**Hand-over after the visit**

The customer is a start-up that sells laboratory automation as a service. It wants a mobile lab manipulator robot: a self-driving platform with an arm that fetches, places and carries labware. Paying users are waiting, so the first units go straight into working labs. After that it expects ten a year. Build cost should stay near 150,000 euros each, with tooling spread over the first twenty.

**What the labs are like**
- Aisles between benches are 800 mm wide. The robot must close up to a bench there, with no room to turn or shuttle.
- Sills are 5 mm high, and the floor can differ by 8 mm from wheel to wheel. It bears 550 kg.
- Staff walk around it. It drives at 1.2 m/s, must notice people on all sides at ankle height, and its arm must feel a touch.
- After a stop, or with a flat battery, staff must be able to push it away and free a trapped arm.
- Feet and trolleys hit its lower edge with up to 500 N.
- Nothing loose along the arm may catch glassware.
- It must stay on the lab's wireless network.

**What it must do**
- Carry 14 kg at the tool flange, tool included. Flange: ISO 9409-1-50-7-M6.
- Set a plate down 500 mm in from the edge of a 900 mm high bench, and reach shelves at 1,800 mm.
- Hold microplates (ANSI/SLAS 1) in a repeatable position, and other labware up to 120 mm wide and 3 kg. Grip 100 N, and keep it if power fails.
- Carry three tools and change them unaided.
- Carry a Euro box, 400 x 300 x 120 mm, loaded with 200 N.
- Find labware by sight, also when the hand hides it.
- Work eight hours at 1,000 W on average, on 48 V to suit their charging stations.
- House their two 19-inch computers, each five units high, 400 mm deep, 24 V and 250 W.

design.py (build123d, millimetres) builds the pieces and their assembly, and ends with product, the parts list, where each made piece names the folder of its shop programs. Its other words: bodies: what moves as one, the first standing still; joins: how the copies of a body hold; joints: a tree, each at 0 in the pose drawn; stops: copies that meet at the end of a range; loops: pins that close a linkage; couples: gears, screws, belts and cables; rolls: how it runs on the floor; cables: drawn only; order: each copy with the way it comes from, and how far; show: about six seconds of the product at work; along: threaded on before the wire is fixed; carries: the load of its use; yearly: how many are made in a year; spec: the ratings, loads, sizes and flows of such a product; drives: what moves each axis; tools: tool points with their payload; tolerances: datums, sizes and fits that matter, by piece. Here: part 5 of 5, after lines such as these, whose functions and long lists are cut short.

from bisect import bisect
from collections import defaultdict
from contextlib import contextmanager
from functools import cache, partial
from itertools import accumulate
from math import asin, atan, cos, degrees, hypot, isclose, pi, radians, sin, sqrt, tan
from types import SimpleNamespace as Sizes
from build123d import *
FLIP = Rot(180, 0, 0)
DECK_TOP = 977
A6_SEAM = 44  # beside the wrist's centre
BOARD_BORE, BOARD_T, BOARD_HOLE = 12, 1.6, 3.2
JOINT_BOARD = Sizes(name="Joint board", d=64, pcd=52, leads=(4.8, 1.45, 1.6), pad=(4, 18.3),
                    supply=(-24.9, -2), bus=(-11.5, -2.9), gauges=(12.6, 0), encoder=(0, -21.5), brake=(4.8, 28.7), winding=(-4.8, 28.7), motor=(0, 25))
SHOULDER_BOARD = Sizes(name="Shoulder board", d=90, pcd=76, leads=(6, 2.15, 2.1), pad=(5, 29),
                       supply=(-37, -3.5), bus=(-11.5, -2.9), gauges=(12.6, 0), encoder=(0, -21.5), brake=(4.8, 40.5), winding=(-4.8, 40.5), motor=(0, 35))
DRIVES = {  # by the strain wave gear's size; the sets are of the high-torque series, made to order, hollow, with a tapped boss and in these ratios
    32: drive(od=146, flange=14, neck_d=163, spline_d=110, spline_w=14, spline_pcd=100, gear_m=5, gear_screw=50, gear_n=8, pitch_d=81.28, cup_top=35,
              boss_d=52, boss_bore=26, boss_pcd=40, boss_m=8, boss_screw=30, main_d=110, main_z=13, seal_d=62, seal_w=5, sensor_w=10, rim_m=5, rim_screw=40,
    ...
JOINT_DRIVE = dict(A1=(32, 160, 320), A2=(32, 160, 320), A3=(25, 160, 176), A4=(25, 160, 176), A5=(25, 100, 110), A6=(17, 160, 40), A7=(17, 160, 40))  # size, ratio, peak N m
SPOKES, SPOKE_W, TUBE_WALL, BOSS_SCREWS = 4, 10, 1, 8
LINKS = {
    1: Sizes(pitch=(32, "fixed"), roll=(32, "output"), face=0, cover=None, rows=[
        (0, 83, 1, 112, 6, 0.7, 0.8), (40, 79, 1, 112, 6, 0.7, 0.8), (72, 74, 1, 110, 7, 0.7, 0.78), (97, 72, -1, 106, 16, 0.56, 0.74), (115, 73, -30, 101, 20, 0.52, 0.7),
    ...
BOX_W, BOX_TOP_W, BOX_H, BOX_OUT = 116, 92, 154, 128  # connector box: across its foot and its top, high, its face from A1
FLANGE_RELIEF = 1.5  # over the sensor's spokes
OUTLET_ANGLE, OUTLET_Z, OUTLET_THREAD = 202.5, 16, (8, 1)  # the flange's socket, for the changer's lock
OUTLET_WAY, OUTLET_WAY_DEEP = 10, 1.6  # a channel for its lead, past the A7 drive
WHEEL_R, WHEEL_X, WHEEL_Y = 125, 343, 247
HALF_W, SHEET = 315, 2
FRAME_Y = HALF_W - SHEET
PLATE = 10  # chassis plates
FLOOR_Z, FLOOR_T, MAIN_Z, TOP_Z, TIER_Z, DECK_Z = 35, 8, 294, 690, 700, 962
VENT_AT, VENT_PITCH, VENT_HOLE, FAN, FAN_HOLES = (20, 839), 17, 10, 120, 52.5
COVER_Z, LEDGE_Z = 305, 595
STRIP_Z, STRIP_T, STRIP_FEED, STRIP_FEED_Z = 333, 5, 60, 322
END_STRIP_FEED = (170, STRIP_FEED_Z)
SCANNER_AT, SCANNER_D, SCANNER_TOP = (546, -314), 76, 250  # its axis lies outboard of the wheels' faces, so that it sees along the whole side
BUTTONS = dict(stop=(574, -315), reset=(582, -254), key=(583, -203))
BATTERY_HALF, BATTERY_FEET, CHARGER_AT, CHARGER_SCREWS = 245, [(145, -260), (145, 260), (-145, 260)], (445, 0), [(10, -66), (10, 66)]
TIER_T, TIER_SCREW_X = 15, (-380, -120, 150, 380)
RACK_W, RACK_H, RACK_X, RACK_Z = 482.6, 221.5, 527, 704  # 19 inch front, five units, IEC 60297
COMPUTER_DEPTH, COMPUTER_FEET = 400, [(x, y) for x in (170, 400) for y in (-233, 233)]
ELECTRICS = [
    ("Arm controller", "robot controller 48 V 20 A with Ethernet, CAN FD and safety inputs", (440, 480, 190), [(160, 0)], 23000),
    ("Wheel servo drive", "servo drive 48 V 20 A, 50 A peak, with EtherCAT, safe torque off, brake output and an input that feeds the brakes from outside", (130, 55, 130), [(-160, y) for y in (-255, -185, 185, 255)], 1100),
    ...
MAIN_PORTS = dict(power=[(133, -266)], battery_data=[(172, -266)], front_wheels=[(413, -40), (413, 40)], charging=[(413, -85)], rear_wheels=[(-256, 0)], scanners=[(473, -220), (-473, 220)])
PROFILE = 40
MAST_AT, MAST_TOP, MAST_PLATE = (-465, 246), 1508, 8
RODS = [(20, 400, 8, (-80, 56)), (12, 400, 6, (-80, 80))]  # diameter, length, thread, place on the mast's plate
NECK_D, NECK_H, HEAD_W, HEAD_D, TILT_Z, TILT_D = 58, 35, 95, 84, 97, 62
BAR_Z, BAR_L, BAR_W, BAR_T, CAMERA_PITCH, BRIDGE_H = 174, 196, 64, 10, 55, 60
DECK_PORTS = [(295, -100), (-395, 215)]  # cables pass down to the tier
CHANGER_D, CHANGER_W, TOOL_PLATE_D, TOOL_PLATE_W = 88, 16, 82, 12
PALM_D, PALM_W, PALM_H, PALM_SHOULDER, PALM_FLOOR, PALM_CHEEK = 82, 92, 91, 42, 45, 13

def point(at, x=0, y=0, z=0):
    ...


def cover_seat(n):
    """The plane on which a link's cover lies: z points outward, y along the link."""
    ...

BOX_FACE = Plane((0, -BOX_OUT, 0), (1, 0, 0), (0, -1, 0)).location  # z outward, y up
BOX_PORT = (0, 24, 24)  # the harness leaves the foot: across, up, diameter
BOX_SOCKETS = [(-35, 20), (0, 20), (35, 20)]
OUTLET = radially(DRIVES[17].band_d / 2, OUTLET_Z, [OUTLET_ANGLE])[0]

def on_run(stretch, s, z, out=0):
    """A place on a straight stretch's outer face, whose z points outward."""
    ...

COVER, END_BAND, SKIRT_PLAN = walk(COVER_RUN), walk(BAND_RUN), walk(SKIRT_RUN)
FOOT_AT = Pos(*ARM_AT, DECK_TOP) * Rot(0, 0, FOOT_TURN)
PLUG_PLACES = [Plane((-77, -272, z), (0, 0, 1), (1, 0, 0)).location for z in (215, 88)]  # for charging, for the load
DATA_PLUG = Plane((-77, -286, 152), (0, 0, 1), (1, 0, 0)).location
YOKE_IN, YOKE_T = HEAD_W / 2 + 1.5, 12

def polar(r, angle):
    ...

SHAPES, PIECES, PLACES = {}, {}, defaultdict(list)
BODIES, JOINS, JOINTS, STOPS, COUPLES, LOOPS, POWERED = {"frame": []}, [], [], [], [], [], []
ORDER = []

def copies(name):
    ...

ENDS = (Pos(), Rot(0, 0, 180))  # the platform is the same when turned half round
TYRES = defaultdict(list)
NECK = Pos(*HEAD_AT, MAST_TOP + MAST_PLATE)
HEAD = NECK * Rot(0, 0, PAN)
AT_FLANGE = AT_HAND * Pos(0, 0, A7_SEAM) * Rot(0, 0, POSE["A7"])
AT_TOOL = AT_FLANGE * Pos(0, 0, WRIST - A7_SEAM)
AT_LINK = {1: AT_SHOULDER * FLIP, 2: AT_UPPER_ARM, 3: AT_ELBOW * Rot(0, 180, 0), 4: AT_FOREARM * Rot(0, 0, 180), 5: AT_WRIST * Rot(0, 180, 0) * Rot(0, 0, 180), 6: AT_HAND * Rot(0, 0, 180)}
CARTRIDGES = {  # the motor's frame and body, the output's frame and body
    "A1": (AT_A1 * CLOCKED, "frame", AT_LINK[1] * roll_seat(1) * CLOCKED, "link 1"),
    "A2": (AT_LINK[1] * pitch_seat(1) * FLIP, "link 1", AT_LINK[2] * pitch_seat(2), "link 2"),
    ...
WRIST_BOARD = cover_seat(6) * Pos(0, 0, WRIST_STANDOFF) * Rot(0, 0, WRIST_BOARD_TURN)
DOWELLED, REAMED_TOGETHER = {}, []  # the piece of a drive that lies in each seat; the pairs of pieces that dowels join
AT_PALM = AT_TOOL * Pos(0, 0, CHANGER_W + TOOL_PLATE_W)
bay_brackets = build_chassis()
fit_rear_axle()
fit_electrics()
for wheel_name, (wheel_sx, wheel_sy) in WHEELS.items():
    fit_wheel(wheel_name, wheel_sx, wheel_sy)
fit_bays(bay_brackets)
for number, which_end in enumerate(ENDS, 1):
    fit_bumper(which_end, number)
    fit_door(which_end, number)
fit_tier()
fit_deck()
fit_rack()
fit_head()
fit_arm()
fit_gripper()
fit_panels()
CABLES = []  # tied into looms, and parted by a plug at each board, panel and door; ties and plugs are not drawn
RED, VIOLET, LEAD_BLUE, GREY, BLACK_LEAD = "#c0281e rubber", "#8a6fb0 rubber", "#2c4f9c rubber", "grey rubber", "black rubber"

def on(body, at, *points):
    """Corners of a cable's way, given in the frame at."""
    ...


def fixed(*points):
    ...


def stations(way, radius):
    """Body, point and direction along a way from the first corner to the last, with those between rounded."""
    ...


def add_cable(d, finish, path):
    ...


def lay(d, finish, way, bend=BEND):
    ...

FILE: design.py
def beside(path, side):
    """The stations of a core that lies beside a loom's middle; side leads to it at the first, and does not twist."""
    out = []
    for (body, p, way), (_, _, before) in zip(path, path[:1] + path):
        side -= (before + way) * (side.dot(way) / (1 + before.dot(way)))
        out.append((body, p + side, way))
    return out


def terminal(name, k=0, x=0):
    """A point on the terminal block of a unit on the main plate."""
    size, places = next((size, places) for unit, _, size, places, _ in ELECTRICS if unit == name)
    return places[k][0] + x, places[k][1], MAIN_Z + PLATE + size[2] + 10


def down_to(end, level):
    return [(end[0], end[1], level), end]


def bridge(d, finish, a, b, level):
    lay(d, finish, fixed(*down_to(a, level)[::-1], *down_to(b, level)))


def branch(k):
    """One of the 24 V distributor's fused terminals."""
    return terminal("Fuse distributor", 0, 6.5 * k - 42)


def ethernet(k):
    return terminal("Ethernet switch", 0, 11 * k - 34)


def wire_battery():
    """The heavy lines have a cable for each pole; the thinner supply leads hold both cores."""
    (power, y), (data, _), (u, v), x0 = *MAIN_PORTS["power"], *MAIN_PORTS["battery_data"], *MAIN_PORTS["charging"], PLUG_PLACES[0].position.X + 78
    upper, lower = (at.position.Z for at in PLUG_PLACES)

    def rising(z, x, y):
        return [(x0, y, z), (x0 + 70, y, z - 6), (x, y, z + 35)]

    for k, (x, level) in zip((-1, 1), ((-44, 630), (-30, 646))):
        lay(12, BLACK_LEAD, fixed(*rising(lower - 16 * k, power + 6.5 * k, y), (power + 6.5 * k, y, level), *down_to(terminal("Fuse block", 0, x), level)))
        shoe = (CHARGER_AT[0] - 27, 14 * k, FLOOR_Z + 12)
        way = [(data + 5 * k, y, upper - 16 * k), (data + 5 * k, y, 352 - 5 * k), (u, y, 352 - 5 * k), (u, v + 5 * k, 352 - 5 * k), (u, v + 5 * k, 190), (*shoe[:2], 110), shoe]
        lay(9, BLACK_LEAD, fixed((x0, y, upper - 16 * k), *way))
    lay(4, LEAD_BLUE, fixed(*rising(lower, power, y)[:2], (power, y - 9, lower + 35), (power, y - 9, 575), *down_to(terminal("Safety controller", 0, 45), 575)))  # pilot contacts
    lay(4, LEAD_BLUE, fixed(*rising(upper, data, y)[:2], (data, y - 9, upper + 20), (data, y - 9, 548), *down_to(terminal("Arm controller", 0, 165), 548)))
    lay(7, VIOLET, on("frame", DATA_PLUG, (0, 0, 52), (0, 0, 170)) + fixed((data, y + 8.5, 215), (data, y + 8.5, 560), *down_to(terminal("Arm controller", 0, 150), 560)))


def wire_supply():
    fuses, drives, safety, relay, arm = (partial(terminal, name, 0) for name in ("Fuse block", "Drive fuse block", "Safety controller", "Safety relay", "Arm controller"))
    contactor, drive, precharge = partial(terminal, "Contactor"), partial(terminal, "Wheel servo drive"), partial(terminal, "Precharge unit", 0)
    for a, b, level in ((fuses(-16), contactor(0, -18), 470), (contactor(0, 12), contactor(1, -18), 424), (contactor(1, 12), drives(-42), 424)):
        bridge(10, RED, a, b, level)
    bridge(10, BLACK_LEAD, fuses(44), drives(-28), 400)
    for k in range(2):
        bridge(4, RED, contactor(k, 22), precharge(10 * k - 12), 404)
        bridge(5, GREY, safety(-47 + 6 * k), contactor(k, -3), 446 - 8 * k)  # coil and mirror contact
    bridge(3, GREY, safety(-36), precharge(10), 420)
    for x, name in ((4, "Converter 24 V"), (14, "Converter 12 V")):
        bridge(8, RED, fuses(x), terminal(name, 0, 50), 476 + x)
    for finish, x, to, level in ((RED, -16, -190, 560), (BLACK_LEAD, -7, -202, 548)):
        bridge(8, finish, drives(x), arm(to), level)
    for k in range(4):
        bridge(9, RED, drives(3 + 9.5 * k), drive(k, -42), 500 + 10 * (k % 2))
    bridge(7, RED, drives(41), terminal("Brake chopper", 0, 58), 440)
    release = partial(terminal, "Brake release unit", 0)
    for x, to, level in ((-55, fuses(24), 556), (-40, drive(3, -26), 520), (20, arm(190), 545)):  # its charge, from before the contactors; the wheels' brakes; the arm's
        bridge(5, RED, release(x), to, level)
    for k in range(3):
        for x, level in ((-33, 484), (-20, 470), (6, 477)):  # brake release, fieldbus, safe torque off
            bridge(5, GREY, drive(k, x + 7 * (k % 2)), drive(k + 1, x + 7 * (k % 2)), level)
    back = RACK_X - COMPUTER_DEPTH
    lay(5, GREY, fixed((back, -60, 780), (45, -60, 780), (45, -60, 640), *down_to(drive(0, -13), 640)))  # the front computer is the wheels' master
    for to, x, level in ((drive(0, 26), 20, 485), (arm(-170), 35, 540), (relay(-24), 27, 532), (ethernet(6), 40, 432)):
        bridge(5, GREY, safety(x), to, level)
    bridge(10, RED, terminal("Converter 24 V", 0, 20), terminal("Fuse distributor", 0, -51), 452)
    for k, (to, level) in enumerate(((safety(-30), 426), (terminal("Ethernet switch", 0, -45), 390), (terminal("WLAN client", 0, -30), 528), (arm(-130), 522), (relay(-12), 540))):
        bridge(5 if k == 4 else 4, RED, branch(k), to, level)
    bridge(4, RED, relay(0), arm(-110), 530)  # the tool's supply
    for k, to, level in ((2, arm(-150), 530), (7, terminal("WLAN client", 0, -15), 536)):
        bridge(5, GREY, ethernet(k), to, level)


def from_door(k, d, finish, lane, way, to):
    """A lead from a door to a terminal, by a loop beside the hinges that lets the door swing."""
    end, y, level = ENDS[k], -248 + 5 * lane, 612 + 5 * k
    lay(d, finish, on(f"door {k + 1}", end, *way, (510, y - 25, 500), (510, y - 25, 360)) + on("frame", end, (460, y, 360), (460, y, 520), (405, y, 520), (370, y, level)) + fixed(*down_to(to, level)))


def wire_platform():
    safety = partial(terminal, "Safety controller", 0)
    (front, spread), (rear, _), scanner = MAIN_PORTS["front_wheels"][1], *MAIN_PORTS["rear_wheels"], MAIN_PORTS["scanners"][0]
    for k, (sx, sy) in enumerate(((1, -1), (-1, -1), (-1, 1), (1, 1))):
        start, level, port = (sx * WHEEL_X, sy * 14, WHEEL_R + 46), 585 if sx > 0 else 535, (front, sy * spread) if sx > 0 else (rear, sy * 6)
        way = on("frame" if sx > 0 else "rear axle", Pos(), start, (*start[:2], 225)) + fixed((*port, 245), (*port, level), *down_to(terminal("Wheel servo drive", k, 42), level))
        lay(11, "#e8821c rubber", way)  # motor, brake and encoder
    for k, end in enumerate(ENDS):
        for side, to, level in ((-4, safety(-22 + 7 * k), 600 + 8 * k), (4, ethernet(4 + k), 592 + 24 * k)):  # supply and safety outputs; scans for navigation
            x, y, port = SCANNER_AT[0] + 1.5 * side, SCANNER_AT[1] + 58, (scanner[0], scanner[1] + side)
            lay(5, GREY, on("frame", end, (x, y, SCANNER_TOP), (x, y, 270), (x - 22, y + 22 + side, 270), (*port, 270), (*port, level), (400, port[1], level)) + fixed(*down_to(to, level)))
        for j, (x, y) in enumerate(BUTTONS.values()):
            from_door(k, 4, GREY, j, [(x, y, LEDGE_Z - 45), (x, y, 505)], terminal("Brake release unit", 0, 35 + 10 * j) if k and j else safety(-7 + 4 * j + 12 * k))
        strip = [point(on_run(COVER[6], *END_STRIP_FEED), z=z) for z in (-SHEET - 2, -22)]
        from_door(k, 3, RED, 3, [*strip, (*strip[1][:2], 490)], branch(5 + k))
        fan = (VENT_AT[0] + 40, TIER_T + 25 - FRAME_Y, VENT_AT[1] - 52)
        lay(3, RED, on("frame", end, fan, (fan[0], -180, fan[2]), (40, -180, 670)) + fixed(*down_to(branch(7 + k), 670)))
        lay(3, RED, on("frame", end, (STRIP_FEED, PLATE + 2 - FRAME_Y, STRIP_FEED_Z), (STRIP_FEED, -285, STRIP_FEED_Z), (STRIP_FEED, -285, 540)) + fixed(*down_to(branch(9 + k), 540)))
        back = RACK_X - COMPUTER_DEPTH
        lay(7, RED, on("frame", end, (back, -120, 780), (45, -120, 780), (45, -120, 660)) + fixed(*down_to(branch(11 + k), 660)))
        lay(5, GREY, on("frame", end, (back, 100, 780), (45, 100, 780), (45, 100, 620)) + fixed(*down_to(ethernet(k), 620)))


def wire_deck():
    (x, y), (u, v) = DECK_PORTS
    to_arm = ((6, GREY, ethernet(3)), (6, GREY, terminal("Arm controller", 0, 12)), (8, BLACK_LEAD, terminal("Arm controller", 0, 24)))  # wrist camera; bus, stop loop, brake release and tool; 48 V
    for k, (socket, (d, finish, to)) in enumerate(zip(BOX_SOCKETS, to_arm)):
        dy, z = 8 - 8 * k, DECK_TOP + 22
        lay(d, finish, on("frame", FOOT_AT * BOX_FACE, (*socket, 64), (*socket, 98 + 8 * k))
            + fixed((x, y + dy, z), (x, y + dy, 936), (40, y + dy, 936), (40, y + dy, 600), *down_to(to, 600)))
    lay(4, GREY, on("frame", FOOT_AT * BOX_FACE, (-32, 62, 34), (-32, 62, 80)) + fixed((x + 9, y + 4, DECK_TOP + 30), (x + 9, y + 4, 945), (30, y + 16, 945), (30, y + 16, 590), *down_to(terminal("Arm controller", 0, -16), 590)))
    outlet = (YOKE_IN + 27, 0, TILT_Z - 32)
    loop = on("camera bar", HEAD, outlet, (outlet[0], 0, -55)) + fixed((-232, v, 1385), (-183, v, 1290), (-215, v, 1190), (-300, v, 1112), (u, v, 1085), (u, v, 981), (u, v, 933), (-45, 150, 936))
    lay(14, BLACK_LEAD, loop + fixed((-45, 150, 840), (COMPUTER_DEPTH - RACK_X, 150, 840)), 9)  # the cameras' Ethernet in a spiral wrap
    for supply, level in ((terminal("Converter 12 V", 0, 20), 655), (branch(13), 676)):  # in the same wrap
        lay(4, RED, loop + fixed((-45, 150, 840), (-45, 150, TIER_Z), (-45, 150, level), *down_to(supply, level)), 9 * 14 / 4)
    block_top = (YOKE_IN + 30, 0, TILT_Z + 32)
    for k, z in enumerate((20, 52)):
        z += BAR_Z + BAR_T + BRIDGE_H
        lay(4, "white rubber", on("camera bar", HEAD, (94, 15, z), (128 + 6 * k, 15, z - 10), (118 + 6 * k, 15, BAR_Z - 12), (block_top[0] + 5 * k, 15, BAR_Z - 22), (block_top[0] + 5 * k, 15, block_top[2])))
    for k in (-1, 0, 1):
        z, x = BAR_Z + BAR_T + 22, block_top[0] + 6 * k - 4
        lay(4, GREY, on("camera bar", HEAD, (k * CAMERA_PITCH, 26, z), (k * CAMERA_PITCH, 62, z), (x, 62, TILT_Z + 6 * k), (x, 28, TILT_Z + 6 * k)))
    ends = ([(-30, 170, 870), (COMPUTER_DEPTH - RACK_X, 170, 870)], [(-30, 174, 682), *down_to(terminal("Safety relay", 0, 14), 682)])  # data and supply of both head actuators
    for side, last in zip((-2, 2), ends):
        down = fixed((u - 10, v + side, 1380), (u - 10, v + side, 929), (-30, 172 + side, 929), *last)
        lay(3.5, GREY, on("head", HEAD, (0, side, TILT_Z - TILT_D / 2), (0, side, NECK_H)) + on("frame", NECK, (0, side, -40), (0, 30 + side, -85)) + down)
    for k, (d, _, _, (dx, dy)) in enumerate(RODS):  # the antennas' cables run down the mast's back
        x, y, z, port = MAST_AT[0] + dx - d / 2, MAST_AT[1] + dy, MAST_TOP + MAST_PLATE + 8, (u + 6 * k - 3, v + 10.5)
        behind, round_mast, over, lane = MAST_AT[0] - PROFILE - 4, MAST_AT[1] + PROFILE + 4, MAST_AT[0] + dx - 24, MAST_AT[1] + 24 * k
        way = [(x, y, z), (over, y, z), (over, y, MAST_TOP - 20), (behind, lane, MAST_TOP - 70), (behind, lane, 1120 + 6 * k), (behind, round_mast, 1090 + 6 * k), (port[0] - 20, round_mast, 1075 + 6 * k), (*port, 1050), (*port, 944), (-25, 180 + 4 * k, 944), (-25, 180 + 4 * k, 650)]
        lay(3, BLACK_LEAD, fixed(*way, *down_to(terminal("WLAN client", 0, 15 * k + 10), 650)))


def board_face(axis):
    return -DRIVES[JOINT_DRIVE[axis][0]].board_z + BOARD_T


def wire_board(board, body, at):
    """The harness's branches to a board's supply plug and to its bus plug; at is the board's face, x as on the board."""
    (x, y), (u, v) = board.supply, board.bus
    if board is SHOULDER_BOARD:  # two contacts, 1.5 mm2 each
        for k, finish in ((1, RED), (-1, BLACK_LEAD)):
            pin = 2.5 * k - y
            lay(2.1, finish, on(body, at, (0, 1.1 * k, 1), (0, 1.1 * k, 14), (x + 25, pin, 14), (x + 17.5, pin, 2.6), (x + 13.1, pin, 2.6)))
    else:  # four contacts, 0.75 mm2 each
        for k, finish in enumerate((RED, RED, BLACK_LEAD, BLACK_LEAD)):
            pin = 2.5 * k - 3.75 - y
            lay(1.5, finish, on(body, at, (0, 0, 1), (0, 0.6 * k, 10.5), (x + 14, pin, 10.5), (x + 10, pin, 1.2), (x + 4.7, pin, 1.2)))
    lay(1.4, GREY, on(body, at, (0, 0, 1), (-1, -v, 10), (u, -v, 10), (u, -v, 4.3)))


# The harness: loose cores for torsion, which lie in a ring. Diameter, finish and angle in the ring
POWER_CORES = [(2.6, RED, 0), (2.6, BLACK_LEAD, 72)]  # 48 V, 2.5 mm2
BUS_CORE = (2.4, GREY, 218)  # CAN FD pair, stop loop and brake release; 120 ohm end it in the last plug
TOOL_CORES = [(2.8, "#3f9a4a rubber", 146), (1.4, "#e8821c rubber", 269), (1.4, LEAD_BLUE, 306)]  # the wrist camera's Ethernet; 24 V, 0.5 mm2
LOOM_R, LOOM_BEND = 2.25, 11
TOOL_LANES = [(0, -2.3, 22), (2.5, -0.9, 25.5), (-2.5, -0.9, 27.2), (0, 1.2, 28.9)]  # in the A7 tube, and the height at which each passes the A6 drive


def harness_way():
    """From the connector box through six hollow drives. Its loops let each drive be plugged in outside its seat, and drawn out again."""
    def into_motor(n, axis):
        y, z, x = board_face(axis) + 12.5, LINKS[n].rows[-1][0] - DRIVES[JOINT_DRIVE[axis][0]].top - 26, 0.55 * LINKS[n].rows[0][1]
        return on(f"link {n}", AT_LINK[n], (0, 0, z), (x, 0.35 * y, z - 10), (0.5 * x, 0.72 * y, z - 22), (-x, 0.6 * y, z - 36), (-0.6 * x, y - 8, z - 66), (0, y, z - 90), (0, y, 0))

    def under_cover(n, y, z):
        _, v, w = point(cover_seat(n), 0, LINKS[n].cover.lead, -3)
        loop = [(38, v - 32, z - 10), (30, 6, z - 4), (-38, 30, z - 2), (-36, 2, z), (0, 0, z)]
        return on(f"link {n}", AT_LINK[n], (0, y, 0), (0, v + 14, w - 2), (0, v - 20, w + 3), *loop)

    coil = [(*polar(50, a), BOX_PORT[1] + k * 4) for k, a in enumerate(range(-30, 240, 60))]
    way = on("frame", FOOT_AT, (0, 8 - BOX_OUT, BOX_SOCKETS[1][1]), (0, -100, BOX_PORT[1]), (0, -58, BOX_PORT[1]), *coil, (0, 0, 44))
    way += into_motor(1, "A2") + under_cover(2, 88, 124) + into_motor(3, "A4") + under_cover(4, 78, 96)
    _, v, w = point(cover_seat(5), 0, LINKS[5].cover.lead, -3)
    way += on("link 5", AT_LINK[5], (0, 0, 132), (0, 58, 106), (0, v - 10, w + 9.5), (0, v + 7, w - 5), (0, 87, 0))
    return way + on("link 6", AT_LINK[6], (0, A6_SEAM - board_face("A6"), 0))


def to_tool(lane, y):
    """Round the A6 board and over its reader to the mouth of the A7 tube."""
    u, v, z = TOOL_LANES[lane]
    return on("link 6", AT_LINK[6], (42, y, z - 2), (42, -5, z), (u, v, z), (u, v, 50))

def wire_harness():
    middle, wrist, across = stations(harness_way(), LOOM_BEND), AT_LINK[6] * WRIST_BOARD * Pos(0, 0, BOARD_T), Plane(FOOT_AT)

    def core(d, finish, angle, onward):
        u, v = polar(LOOM_R, angle)
        path = beside(middle, across.x_dir * u + across.z_dir * v)
        body, p, way = path[-1]
        add_cable(d, finish, path + stations([(body, p), (body, p + way * 17), *onward], 3.2 * d)[1:])

    def into_changer(lane):
        return on("link 7", AT_TOOL, (*TOOL_LANES[lane][:2], 10))

    for k, cable in enumerate((*POWER_CORES, BUS_CORE)):
        u, v = polar(1.6, 120 * k)
        core(*cable, on("link 6", wrist, (u, v, -20), (u, v, 1)))
    for lane, cable in enumerate(TOOL_CORES):
        core(*cable, to_tool(lane, -30) + into_changer(lane))
    lay(1.4, GREY, on("link 6", wrist, (0, 0, 1), (0, 0, -18)) + to_tool(3, -28) + into_changer(3))  # the gripper's CAN pair
    wire_board(JOINT_BOARD, "link 6", wrist)
    lay(5, GREY, on("link 7", AT_TOOL, (0, 0, CHANGER_W + 9), (0, 0, CHANGER_W + TOOL_PLATE_W + 1)))  # from the changer's contacts to the gripper's motor
    loop = on("link 7", AT_TOOL, *[(*polar(r, 70), CHANGER_W + TOOL_PLATE_W / 2) for r in (TOOL_PLATE_D / 2, 56)])
    lay(3.5, BLACK_LEAD, loop + on("link 7", AT_PALM, (19, 53, 34), (42, PALM_CHEEK + 22, 57), (21, PALM_CHEEK + 22, 57)))  # and to the wrist camera

    def round_flange(*places):
        return on("link 7", AT_FLANGE, *[(*polar(r, a), z) for r, a, z in places])

    s = DRIVES[17]
    gap, wall = s.top + FLANGE_RELIEF / 2, (s.od + OUTLET_WAY_DEEP) / 2
    lay(0.8, GREY, round_flange((3.3, 180, s.top - 5), (3.3, 180, gap), (17, 180, gap), (26, OUTLET_ANGLE, gap), (wall, OUTLET_ANGLE, gap), (wall, OUTLET_ANGLE, OUTLET_Z + 4), (wall + 1.2, OUTLET_ANGLE, OUTLET_Z)))  # to the flange's socket
    turns = round_flange((65, OUTLET_ANGLE, 39), (57, 178, 36), *[(55, a, 30) for a in (145, 115, 85, 55)], (64, 28, 26), (64, 18, 50), (CHANGER_D / 2, 18, 50))
    lay(2.5, BLACK_LEAD, on("link 7", AT_FLANGE * OUTLET, (-13, 0, 13)) + turns)  # and from its plug to the changer's lock


def wire_drives():
    wrist = AT_LINK[6] * WRIST_BOARD
    for axis, (at, body, out_at, output) in CARTRIDGES.items():
        s = DRIVES[JOINT_DRIVE[axis][0]]
        pads, gauges, (pitch, _, d) = s.board.motor, s.board.gauges, s.board.leads
        coil, face, bore = s.stack_top - s.stack - s.coil, s.board_z - BOARD_T, min(s.tube_d / 2 - TUBE_WALL - 0.7, 4.8)
        over = [(s.gauge_r, 0.6), (bore + 9, 0.6), (bore + 4, 2), (bore, 2), (bore, -5)]
        gauge_lead = on(output, out_at * Rot(0, 0, 45), *[(r, 0, s.top + z) for r, z in over])  # between the screws' heads and down the tube
        if axis == "A7":
            way = on(body, AT_LINK[6], (-12, -26, 8)) + on(body, wrist, (0, -6, -15), (0, -9, -2.5), (0, -pads[1], -1.5))
            lay(3, BLACK_LEAD, on(body, at, (0, s.lead_r, coil), (0, s.lead_r, s.reader_z - 12)) + way)  # motor, thermistor, brake and encoders
            way = on(body, AT_LINK[6], (2.2, 2.2, 45), (2.2, 2.2, 30.5), (10, -4, 30.5), (39, -5, 27), (39, -26, 20))
            lay(0.8, GREY, gauge_lead + way + on(body, wrist, (-4, 0, -12), (-4, 0, 9), (*gauges, 9), (*gauges, BOARD_T + 4.3)))
            continue
        for k, finish in zip((-1, 0, 1), (RED, LEAD_BLUE, BLACK_LEAD)):
            x, y, pad = 0.68 * d * k, s.lead_r + d * (-0.44 if k else 0.56), (k * pitch, pads[1])
            lay(d, finish, on(body, at, (x, y, coil), (x, y, s.brake_z - 1.5), (*pad, s.board_z + 2.5), (*pad, s.board_z)))
        x, y = -0.8 * d, s.lead_r + 0.6 * d
        lay(0.7, GREY, on(body, at, (x, y, coil), (x, y, s.brake_z - 1.5), (*s.board.winding, s.board_z + 2.5), (*s.board.winding, s.board_z)))  # the winding's thermistor
        lay(1.2, GREY, on(body, at, (*s.board.brake, s.brake_z), (*s.board.brake, s.board_z)))
        lay(1.2, GREY, on(body, at, (*s.board.encoder, s.reader_z), (*s.board.encoder, s.board_z)))
        lay(0.8, GREY, gauge_lead + on(body, at, (bore, 0, face - 8), (*gauges, face - 8), (*gauges, face - 4.3)))
        wire_board(s.board, body, at * Pos(0, 0, face) * FLIP)


wire_battery()
wire_supply()
wire_platform()
wire_deck()
wire_harness()
wire_drives()

if __name__ == "__main__":
    assembly = Compound(children=[
        *copies("Floor plate"),  # Floor plate
        *copies("Cross wall"),  # Cross wall
        *copies("Wheel wall"),  # Wheel wall
        *copies("Bumper lug"),  # Bumper lug
        *copies("End wall"),  # End wall
        *copies("Arch wall"),  # Arch wall
        *copies("Main plate"),  # Main plate
        *copies("Bay bracket"),  # Bay bracket
        *copies("Side frame"),  # Side frame
        *copies("Bulkhead"),  # Bulkhead
        *copies("Door jamb"),  # Door jamb
        *copies("Door hinge pin"),  # Door hinge pin
        *copies("Grommet for 10 mm"),  # Grommet for 10 mm
        *copies("Axle bush"),  # Axle bush
        *copies("Axle beam"),  # Axle beam
        *copies("Axle cheek"),  # Axle cheek
        *copies("Axle shim"),  # Axle shim
        *copies("Axle pin"),  # Axle pin
        *copies("Cap screw M6x20"),  # Cap screw M6x20
        *copies("Charging contacts"),  # Charging contacts
        *copies("Cap screw M5x12"),  # Cap screw M5x12
        *copies("Battery"),  # Battery
        *copies("Cap screw M8x16"),  # Cap screw M8x16
        *copies("Battery plug"),  # Battery plug
        *copies("Battery data plug"),  # Battery data plug
        *copies("Arm controller"),  # Arm controller
        *copies("Wheel servo drive"),  # Wheel servo drive
        *copies("Safety controller"),  # Safety controller
        *copies("Safety relay"),  # Safety relay
        *copies("Ethernet switch"),  # Ethernet switch
        *copies("WLAN client"),  # WLAN client
        *copies("Converter 24 V"),  # Converter 24 V
        *copies("Fuse distributor"),  # Fuse distributor
        *copies("Converter 12 V"),  # Converter 12 V
        *copies("Contactor"),  # Contactor
        *copies("Precharge unit"),  # Precharge unit
        *copies("Fuse block"),  # Fuse block
        *copies("Drive fuse block"),  # Drive fuse block
        *copies("Brake release unit"),  # Brake release unit
        *copies("Brake chopper"),  # Brake chopper
        *copies("Wheel gearmotor case"),  # Wheel gearmotor case
        *copies("Wheel gearmotor output"),  # Wheel gearmotor output
        *copies("Wheel disc left hand"),  # Wheel disc left hand
        *copies("Hub sleeve"),  # Hub sleeve
        *copies("Roller core"),  # Roller core
        *copies("Roller tread"),  # Roller tread
        *copies("Roller spacer"),  # Roller spacer
        *copies("Roller bearing outer ring"),  # Roller bearing outer ring
        *copies("Roller bearing inner ring"),  # Roller bearing inner ring
        *copies("Roller washer"),  # Roller washer
        *copies("Roller axle"),  # Roller axle
        *copies("Axle nut"),  # Axle nut
        *copies("Cap screw M6x130"),  # Cap screw M6x130
        *copies("Wheel disc right hand"),  # Wheel disc right hand
        *copies("Keeper plate"),  # Keeper plate
        *copies("Button screw M5x10"),  # Button screw M5x10
        *copies("Bay latch"),  # Bay latch
        *copies("Panel nut M16"),  # Panel nut M16
        *copies("Safety laser scanner"),  # Safety laser scanner
        *copies("Scanner spacer"),  # Scanner spacer
        *copies("Cap screw M5x60"),  # Cap screw M5x60
        *copies("Bumper"),  # Bumper
        *copies("Bumper rib"),  # Bumper rib
        *copies("Bumper skirt"),  # Bumper skirt
        *copies("Bumper former"),  # Bumper former
        *copies("Cap screw M5x16"),  # Cap screw M5x16
        *copies("Button screw M8x16"),  # Button screw M8x16
        *copies("End cover"),  # End cover
        *copies("Button ledge"),  # Button ledge
        *copies("End band"),  # End band
        *copies("Door hinge socket"),  # Door hinge socket
        *copies("Clinch nut"),  # Clinch nut
        *copies("Corner hatch"),  # Corner hatch
        *copies("Button screw M4x6"),  # Button screw M4x6
        *copies("Band plug"),  # Band plug
        *copies("End light strip"),  # End light strip
        *copies("Emergency stop button"),  # Emergency stop button
        *copies("Panel nut M22"),  # Panel nut M22
        *copies("Reset button"),  # Reset button
        *copies("Key switch"),  # Key switch
        *copies("Button screw M6x12"),  # Button screw M6x12
        *copies("Brake release button"),  # Brake release button
        *copies("Brake selector"),  # Brake selector
        *copies("Top plate"),  # Top plate
        *copies("Tier frame"),  # Tier frame
        *copies("Fan"),  # Fan
        *copies("Cap screw M4x35"),  # Cap screw M4x35
        *copies("Corner post"),  # Corner post
        *copies("Countersunk screw M6x20"),  # Countersunk screw M6x20
        *copies("Computer"),  # Computer
        *copies("Rack front"),  # Rack front
        *copies("Handle tube"),  # Handle tube
        *copies("Handle end"),  # Handle end
        *copies("Countersunk screw M4x12"),  # Countersunk screw M4x12
        *copies("Rear rack front"),  # Rear rack front
        *copies("Corner cover"),  # Corner cover
        *copies("Deck"),  # Deck
        *copies("Grommet for 15 mm"),  # Grommet for 15 mm
        *copies("Deck beam"),  # Deck beam
        *copies("Countersunk screw M6x25"),  # Countersunk screw M6x25
        *copies("Mast"),  # Mast
        *copies("Cap screw M8x35"),  # Cap screw M8x35
        *copies("Table rail near"),  # Table rail near
        *copies("Rail plug"),  # Rail plug
        *copies("Table rail far"),  # Table rail far
        *copies("Table rail front"),  # Table rail front
        *copies("Table rail rear"),  # Table rail rear
        *copies("Rail spacer"),  # Rail spacer
        *copies("Table plate"),  # Table plate
        *copies("Grommet for 5 mm"),  # Grommet for 5 mm
        *copies("Countersunk screw M5x45"),  # Countersunk screw M5x45
        *copies("Crate locator"),  # Crate locator
        *copies("Cap screw M4x12"),  # Cap screw M4x12
        *copies("Crate"),  # Crate
        *copies("Rack foot rail"),  # Rack foot rail
        *copies("Rack tall post"),  # Rack tall post
        *copies("Rack short post"),  # Rack short post
        *copies("Countersunk screw M8x60"),  # Countersunk screw M8x60
        *copies("Profile cap"),  # Profile cap
        *copies("Button screw M8x55"),  # Button screw M8x55
        *copies("Rack crossbar"),  # Rack crossbar
        *copies("Slot nut"),  # Slot nut
        *copies("Button screw M8x60"),  # Button screw M8x60
        *copies("Rack stub"),  # Rack stub
        *copies("Button screw M8x50"),  # Button screw M8x50
        *copies("Tool holder"),  # Tool holder
        *copies("Cap screw M8x25"),  # Cap screw M8x25
        *copies("Rest pin"),  # Rest pin
        *copies("Mast plate"),  # Mast plate
        *copies("Neck grommet"),  # Neck grommet
        *copies("Antenna pole"),  # Antenna pole
        *copies("Countersunk screw M8x20"),  # Countersunk screw M8x20
        *copies("Antenna rod"),  # Antenna rod
        *copies("Pan actuator case"),  # Pan actuator case
        *copies("Pan actuator output"),  # Pan actuator output
        *copies("Cap screw M4x16"),  # Cap screw M4x16
        *copies("Countersunk screw M8x25"),  # Countersunk screw M8x25
        *copies("Head housing"),  # Head housing
        *copies("Tilt actuator case"),  # Tilt actuator case
        *copies("Tilt actuator output"),  # Tilt actuator output
        *copies("Head cover"),  # Head cover
        *copies("Tapping screw 2.9x9.5"),  # Tapping screw 2.9x9.5
        *copies("Camera bar"),  # Camera bar
        *copies("Camera"),  # Camera
        *copies("Countersunk screw M3x16"),  # Countersunk screw M3x16
        *copies("Lens"),  # Lens
        *copies("Lens ring"),  # Lens ring
        *copies("Projector bridge"),  # Projector bridge
        *copies("Threaded insert"),  # Threaded insert
        *copies("Pattern projector"),  # Pattern projector
        *copies("Countersunk screw M4x16"),  # Countersunk screw M4x16
        *copies("Countersunk screw M4x20"),  # Countersunk screw M4x20
        *copies("Yoke"),  # Yoke
        *copies("Cap screw M4x25"),  # Cap screw M4x25
        *copies("Head junction box"),  # Head junction box
        *copies("Foot dowel"),  # Foot dowel
        *copies("Arm foot"),  # Arm foot
        *copies("Cap screw M10x30"),  # Cap screw M10x30
        *copies("Drive housing 32"),  # Drive housing 32
        *copies("Motor stator 32"),  # Motor stator 32
        *copies("Rotor shaft 32"),  # Rotor shaft 32
        *copies("Motor rotor 32"),  # Motor rotor 32
        *copies("Rotor bearing 6805 inner ring"),  # Rotor bearing 6805 inner ring
        *copies("Rotor bearing 6805 outer ring"),  # Rotor bearing 6805 outer ring
        *copies("End shield 32"),  # End shield 32
        *copies("Brake body 32"),  # Brake body 32
        *copies("Brake disc 32"),  # Brake disc 32
        *copies("Cap screw M3x16"),  # Cap screw M3x16
        *copies("Lead grommet 32"),  # Lead grommet 32
        *copies("Motor encoder ring 32"),  # Motor encoder ring 32
        *copies("Shaft seal 25"),  # Shaft seal 25
        *copies("Wave generator 32 ratio 160"),  # Wave generator 32 ratio 160
        *copies("Tube seal 15"),  # Tube seal 15
        *copies("Circular spline 32 ratio 160"),  # Circular spline 32 ratio 160
        *copies("Flexspline 32 ratio 160"),  # Flexspline 32 ratio 160
        *copies("Outer support ring 32"),  # Outer support ring 32
        *copies("Main bearing 32 inner ring"),  # Main bearing 32 inner ring
        *copies("Main bearing 32 outer ring"),  # Main bearing 32 outer ring
        *copies("Inner support ring 32"),  # Inner support ring 32
        *copies("Seal carrier 32"),  # Seal carrier 32
        *copies("Output seal 32"),  # Output seal 32
        *copies("Cap screw M5x50"),  # Cap screw M5x50
        *copies("Gear coupling 32"),  # Gear coupling 32
        *copies("Bearing clamp ring 32"),  # Bearing clamp ring 32
        *copies("Torque sensor 32"),  # Torque sensor 32
        *copies("Strain gauge"),  # Strain gauge
        *copies("Cable tube 32"),  # Cable tube 32
        *copies("Cap screw M5x40"),  # Cap screw M5x40
        *copies("Cap screw M8x30"),  # Cap screw M8x30
        *copies("Output encoder ring 32"),  # Output encoder ring 32
        *copies("Encoder reader 32"),  # Encoder reader 32
        *copies("Tube bearing 6702 outer ring"),  # Tube bearing 6702 outer ring
        *copies("Tube bearing 6702 inner ring"),  # Tube bearing 6702 inner ring
        *copies("Gap pad 32"),  # Gap pad 32
        *copies("Board standoff 8"),  # Board standoff 8
        *copies("Shoulder board"),  # Shoulder board
        *copies("Cap screw M3x6"),  # Cap screw M3x6
        *copies("Countersunk screw M5x16"),  # Countersunk screw M5x16
        *copies("Drive dowel 6x16"),  # Drive dowel 6x16
        *copies("Link 1"),  # Link 1
        *copies("Connector box"),  # Connector box
        *copies("Arm plug"),  # Arm plug
        *copies("Interface module"),  # Interface module
        *copies("Cable hood"),  # Cable hood
        *copies("Link 2"),  # Link 2
        *copies("Cap screw M6x16"),  # Cap screw M6x16
        *copies("Harness grommet"),  # Harness grommet
        *copies("Link 2 cover"),  # Link 2 cover
        *copies("Cap screw M3x8"),  # Cap screw M3x8
        *copies("Drive housing 25"),  # Drive housing 25
        *copies("Motor stator 25"),  # Motor stator 25
        *copies("Rotor shaft 25"),  # Rotor shaft 25
        *copies("Motor rotor 25"),  # Motor rotor 25
        *copies("End shield 25"),  # End shield 25
        *copies("Brake body 25"),  # Brake body 25
        *copies("Brake disc 25"),  # Brake disc 25
        *copies("Lead grommet 25"),  # Lead grommet 25
        *copies("Motor encoder ring 25"),  # Motor encoder ring 25
        *copies("Wave generator 25 ratio 160"),  # Wave generator 25 ratio 160
        *copies("Circular spline 25 ratio 160"),  # Circular spline 25 ratio 160
        *copies("Flexspline 25 ratio 160"),  # Flexspline 25 ratio 160
        *copies("Outer support ring 25"),  # Outer support ring 25
        *copies("Main bearing 25 inner ring"),  # Main bearing 25 inner ring
        *copies("Main bearing 25 outer ring"),  # Main bearing 25 outer ring
        *copies("Inner support ring 25"),  # Inner support ring 25
        *copies("Seal carrier 25"),  # Seal carrier 25
        *copies("Output seal 25"),  # Output seal 25
        *copies("Cap screw M4x45"),  # Cap screw M4x45
        *copies("Gear coupling 25"),  # Gear coupling 25
        *copies("Bearing clamp ring 25"),  # Bearing clamp ring 25
        *copies("Torque sensor 25"),  # Torque sensor 25
        *copies("Cable tube 25"),  # Cable tube 25
        *copies("Cap screw M4x30"),  # Cap screw M4x30
        *copies("Cap screw M6x25"),  # Cap screw M6x25
        *copies("Output encoder ring 25"),  # Output encoder ring 25
        *copies("Encoder reader 25"),  # Encoder reader 25
        *copies("Gap pad 25"),  # Gap pad 25
        *copies("Joint board"),  # Joint board
        *copies("Drive dowel 6x12"),  # Drive dowel 6x12
        *copies("Link 3"),  # Link 3
        *copies("Joint band"),  # Joint band
        *copies("Link 4"),  # Link 4
        *copies("Link 4 cover"),  # Link 4 cover
        *copies("Wave generator 25 ratio 100"),  # Wave generator 25 ratio 100
        *copies("Circular spline 25 ratio 100"),  # Circular spline 25 ratio 100
        *copies("Flexspline 25 ratio 100"),  # Flexspline 25 ratio 100
        *copies("Link 5"),  # Link 5
        *copies("Link 6"),  # Link 6
        *copies("Drive housing 17"),  # Drive housing 17
        *copies("Motor stator 17"),  # Motor stator 17
        *copies("Rotor shaft 17"),  # Rotor shaft 17
        *copies("Motor rotor 17"),  # Motor rotor 17
        *copies("Rotor bearing 6803 inner ring"),  # Rotor bearing 6803 inner ring
        *copies("Rotor bearing 6803 outer ring"),  # Rotor bearing 6803 outer ring
        *copies("End shield 17"),  # End shield 17
        *copies("Brake body 17"),  # Brake body 17
        *copies("Brake disc 17"),  # Brake disc 17
        *copies("Cap screw M3x12"),  # Cap screw M3x12
        *copies("Lead grommet 17"),  # Lead grommet 17
        *copies("Motor encoder ring 17"),  # Motor encoder ring 17
        *copies("Shaft seal 17"),  # Shaft seal 17
        *copies("Wave generator 17 ratio 160"),  # Wave generator 17 ratio 160
        *copies("Tube seal 10"),  # Tube seal 10
        *copies("Circular spline 17 ratio 160"),  # Circular spline 17 ratio 160
        *copies("Flexspline 17 ratio 160"),  # Flexspline 17 ratio 160
        *copies("Outer support ring 17"),  # Outer support ring 17
        *copies("Main bearing 17 inner ring"),  # Main bearing 17 inner ring
        *copies("Main bearing 17 outer ring"),  # Main bearing 17 outer ring
        *copies("Inner support ring 17"),  # Inner support ring 17
        *copies("Seal carrier 17"),  # Seal carrier 17
        *copies("Output seal 17"),  # Output seal 17
        *copies("Cap screw M3x30"),  # Cap screw M3x30
        *copies("Gear coupling 17"),  # Gear coupling 17
        *copies("Bearing clamp ring 17"),  # Bearing clamp ring 17
        *copies("Torque sensor 17"),  # Torque sensor 17
        *copies("Cable tube 17"),  # Cable tube 17
        *copies("Cap screw M3x20"),  # Cap screw M3x20
        *copies("Cap screw M4x20"),  # Cap screw M4x20
        *copies("Output encoder ring 17"),  # Output encoder ring 17
        *copies("Encoder reader 17"),  # Encoder reader 17
        *copies("Tube bearing 6700 outer ring"),  # Tube bearing 6700 outer ring
        *copies("Tube bearing 6700 inner ring"),  # Tube bearing 6700 inner ring
        *copies("Countersunk screw M3x12"),  # Countersunk screw M3x12
        *copies("Board standoff 6"),  # Board standoff 6
        *copies("Cap screw M3x5"),  # Cap screw M3x5
        *copies("Link 6 cover"),  # Link 6 cover
        *copies("Link 5 cover"),  # Link 5 cover
        *copies("Media flange"),  # Media flange
        *copies("Flange plug"),  # Flange plug
        *copies("Tool changer master"),  # Tool changer master
        *copies("Tool changer plate"),  # Tool changer plate
        *copies("Gripper body"),  # Gripper body
        *copies("Thrust bearing cage"),  # Thrust bearing cage
        *copies("Thrust bearing washer"),  # Thrust bearing washer
        *copies("Crank bush"),  # Crank bush
        *copies("Worm wheel"),  # Worm wheel
        *copies("Crank shaft"),  # Crank shaft
        *copies("Drive pin"),  # Drive pin
        *copies("Worm"),  # Worm
        *copies("Cap pin"),  # Cap pin
        *copies("Worm cap"),  # Worm cap
        *copies("Worm bush"),  # Worm bush
        *copies("Pivot bush"),  # Pivot bush
        *copies("Gripper motor"),  # Gripper motor
        *copies("Gripper motor shaft"),  # Gripper motor shaft
        *copies("Countersunk screw M3x10"),  # Countersunk screw M3x10
        *copies("Pivot pin"),  # Pivot pin
        *copies("Finger rocker"),  # Finger rocker
        *copies("Finger crank"),  # Finger crank
        *copies("Crank pin"),  # Crank pin
        *copies("Finger"),  # Finger
        *copies("Fingertip"),  # Fingertip
        *copies("Grip pad"),  # Grip pad
        *copies("Finger pin"),  # Finger pin
        *copies("Wrist camera"),  # Wrist camera
        *copies("Lower side panel"),  # Lower side panel
        *copies("Upper side panel"),  # Upper side panel
        *copies("Panel plug"),  # Panel plug
        *copies("Side light strip"),  # Side light strip
    ])

product = {
    "name": "Mobile laboratory manipulator robot with mecanum wheels",
    "yearly": 10,
    "pieces": PIECES,
    "bodies": BODIES,
    "joins": JOINS,
    "joints": JOINTS,
    "stops": STOPS,
    "loops": LOOPS,
    "couples": COUPLES,
    "drives": POWERED,
    "tools": [{"on": "Media flange-1", "at": point(AT_TOOL), "payload_kg": 14}],
    "carries": [{"on": ["Crate-1"], "newtons": 200}],
    "rolls": {"along": [1, 0, 0], "wheels": [[wheel, *treads] for wheel, treads in TYRES.items()]},  # with other wheel speeds it also goes sideways and turns on the spot
    # 48 V: the battery (200 Ah, own fuse and switch, 160 A plug) feeds the fuse block (160 A), and this both converters, the brake release unit and two contactors in series.
    #     Nothing on board carries mains, so there is no earth wire. It charges through the upper plug from the contacts under the floor plate, and stays on meanwhile.
    # 48 V, 100 A behind both contactors: the drive fuse block, with 25 A each for the four wheel drives, the arm controller and the brake chopper.
    #     The first contactor closes first; the precharge unit bridges the second until the drives' capacitors are full.
    #     Each wheel drive has one 11 mm cable to its gearmotor for motor, brake and encoder, and takes its speed from the front computer by EtherCAT.
    # 48 V, 20 A: the arm controller, the connector box and two cores of 2.5 mm2 through the hollow drives to two shoulder boards (A1, A2) and five joint boards.
    #     Each board has a fuse, a three-phase bridge for its motor, an output for its brake, and inputs for both encoders, the torque sensor and two thermistors (bridge, winding).
    #     A shoulder board gives 25 A peak (320 N m take 17.6 A) from 20 A of fuse and 280 uF; a joint board gives 15 A peak (176 N m take 11.4 A) from 12 A and 110 uF of ceramics.
    #     The controller shares the 20 A between the joints. An open brake is held at half its voltage.
    # 24 V, 40 A from its converter, 30 A taken, each branch on its own fuse in the distributor: computers (15 A), safety relay (8 A), safety controller with its scanners,
    #     arm controller's logic, switch, WLAN client, projector (3 A), fans and light strips (1 A). The relay feeds the pan and tilt actuators, and gripper and wrist camera.
    # 12 V, 3 A from its converter: the three cameras, by the head's junction box; their data and the head actuators' go to the rear computer.
    # Ethernet: both computers, arm controller, wrist camera, both scanners, safety controller and WLAN client meet in the switch.
    # Stop: both stop buttons, the key switch, the reset button, the scanners and the contactors' mirror contacts are inputs of the safety controller. Its outputs hold both contactors,
    #     the safety relay, the arm's stop loop and the wheel drives' safe torque off; without them every drive is dead and the spring brakes close.
    # Brake release, 48 V, 2 A from the unit's standby battery, also after a stop or with the main battery flat: while the button on the rear ledge is held, it feeds
    #     either the four wheel brakes, so that the robot can be pushed, or the release core of the arm's harness. This core powers the boards' logic and brake coils but not their bridges;
    #     the board that the selector names opens its brake, and shorts its motor so that the joint gives way slowly.
    # In work it takes 1000 W on average: 770 W by the converters, 30 W for the arm's brakes and boards and 200 W in motion. Eight hours use 8 of the battery's 9.6 kWh.
    "cables": CABLES,
    # The worm cap's two pin holes are reamed through both, with the worm in its bearings; so are the dowel holes of each drive and its link
    "tolerances": {"together": [["Gripper body", "Worm cap"], *REAMED_TOGETHER]},
    "order": ORDER,
    "show": [
        {"move": {"roll": 300, "pan": 40, "tilt": 20}, "seconds": 1.2},
        {"move": {"A1": 40, "A2": -10, "A3": 20, "A4": 30, "A5": 60, "A6": -20, "A7": 45, "grip": 20}, "seconds": 1.6},
        {"move": {"grip": -8}, "seconds": 0.6},
        {"move": {"A1": 0, "A2": 0, "A3": 0, "A4": 0, "A5": 0, "A6": 0, "A7": 0, "pan": 0, "tilt": 0}, "seconds": 1.6},
        {"move": {"roll": 0, "grip": 0}, "seconds": 1},
    ],
    "spec": {"grams": 450000, "volts": 48, "watts": 1000, "run_hours": 8, "mates": [["Media flange-1", "PCD 50"], ["Rack front-1", "rack 19"]]},
}
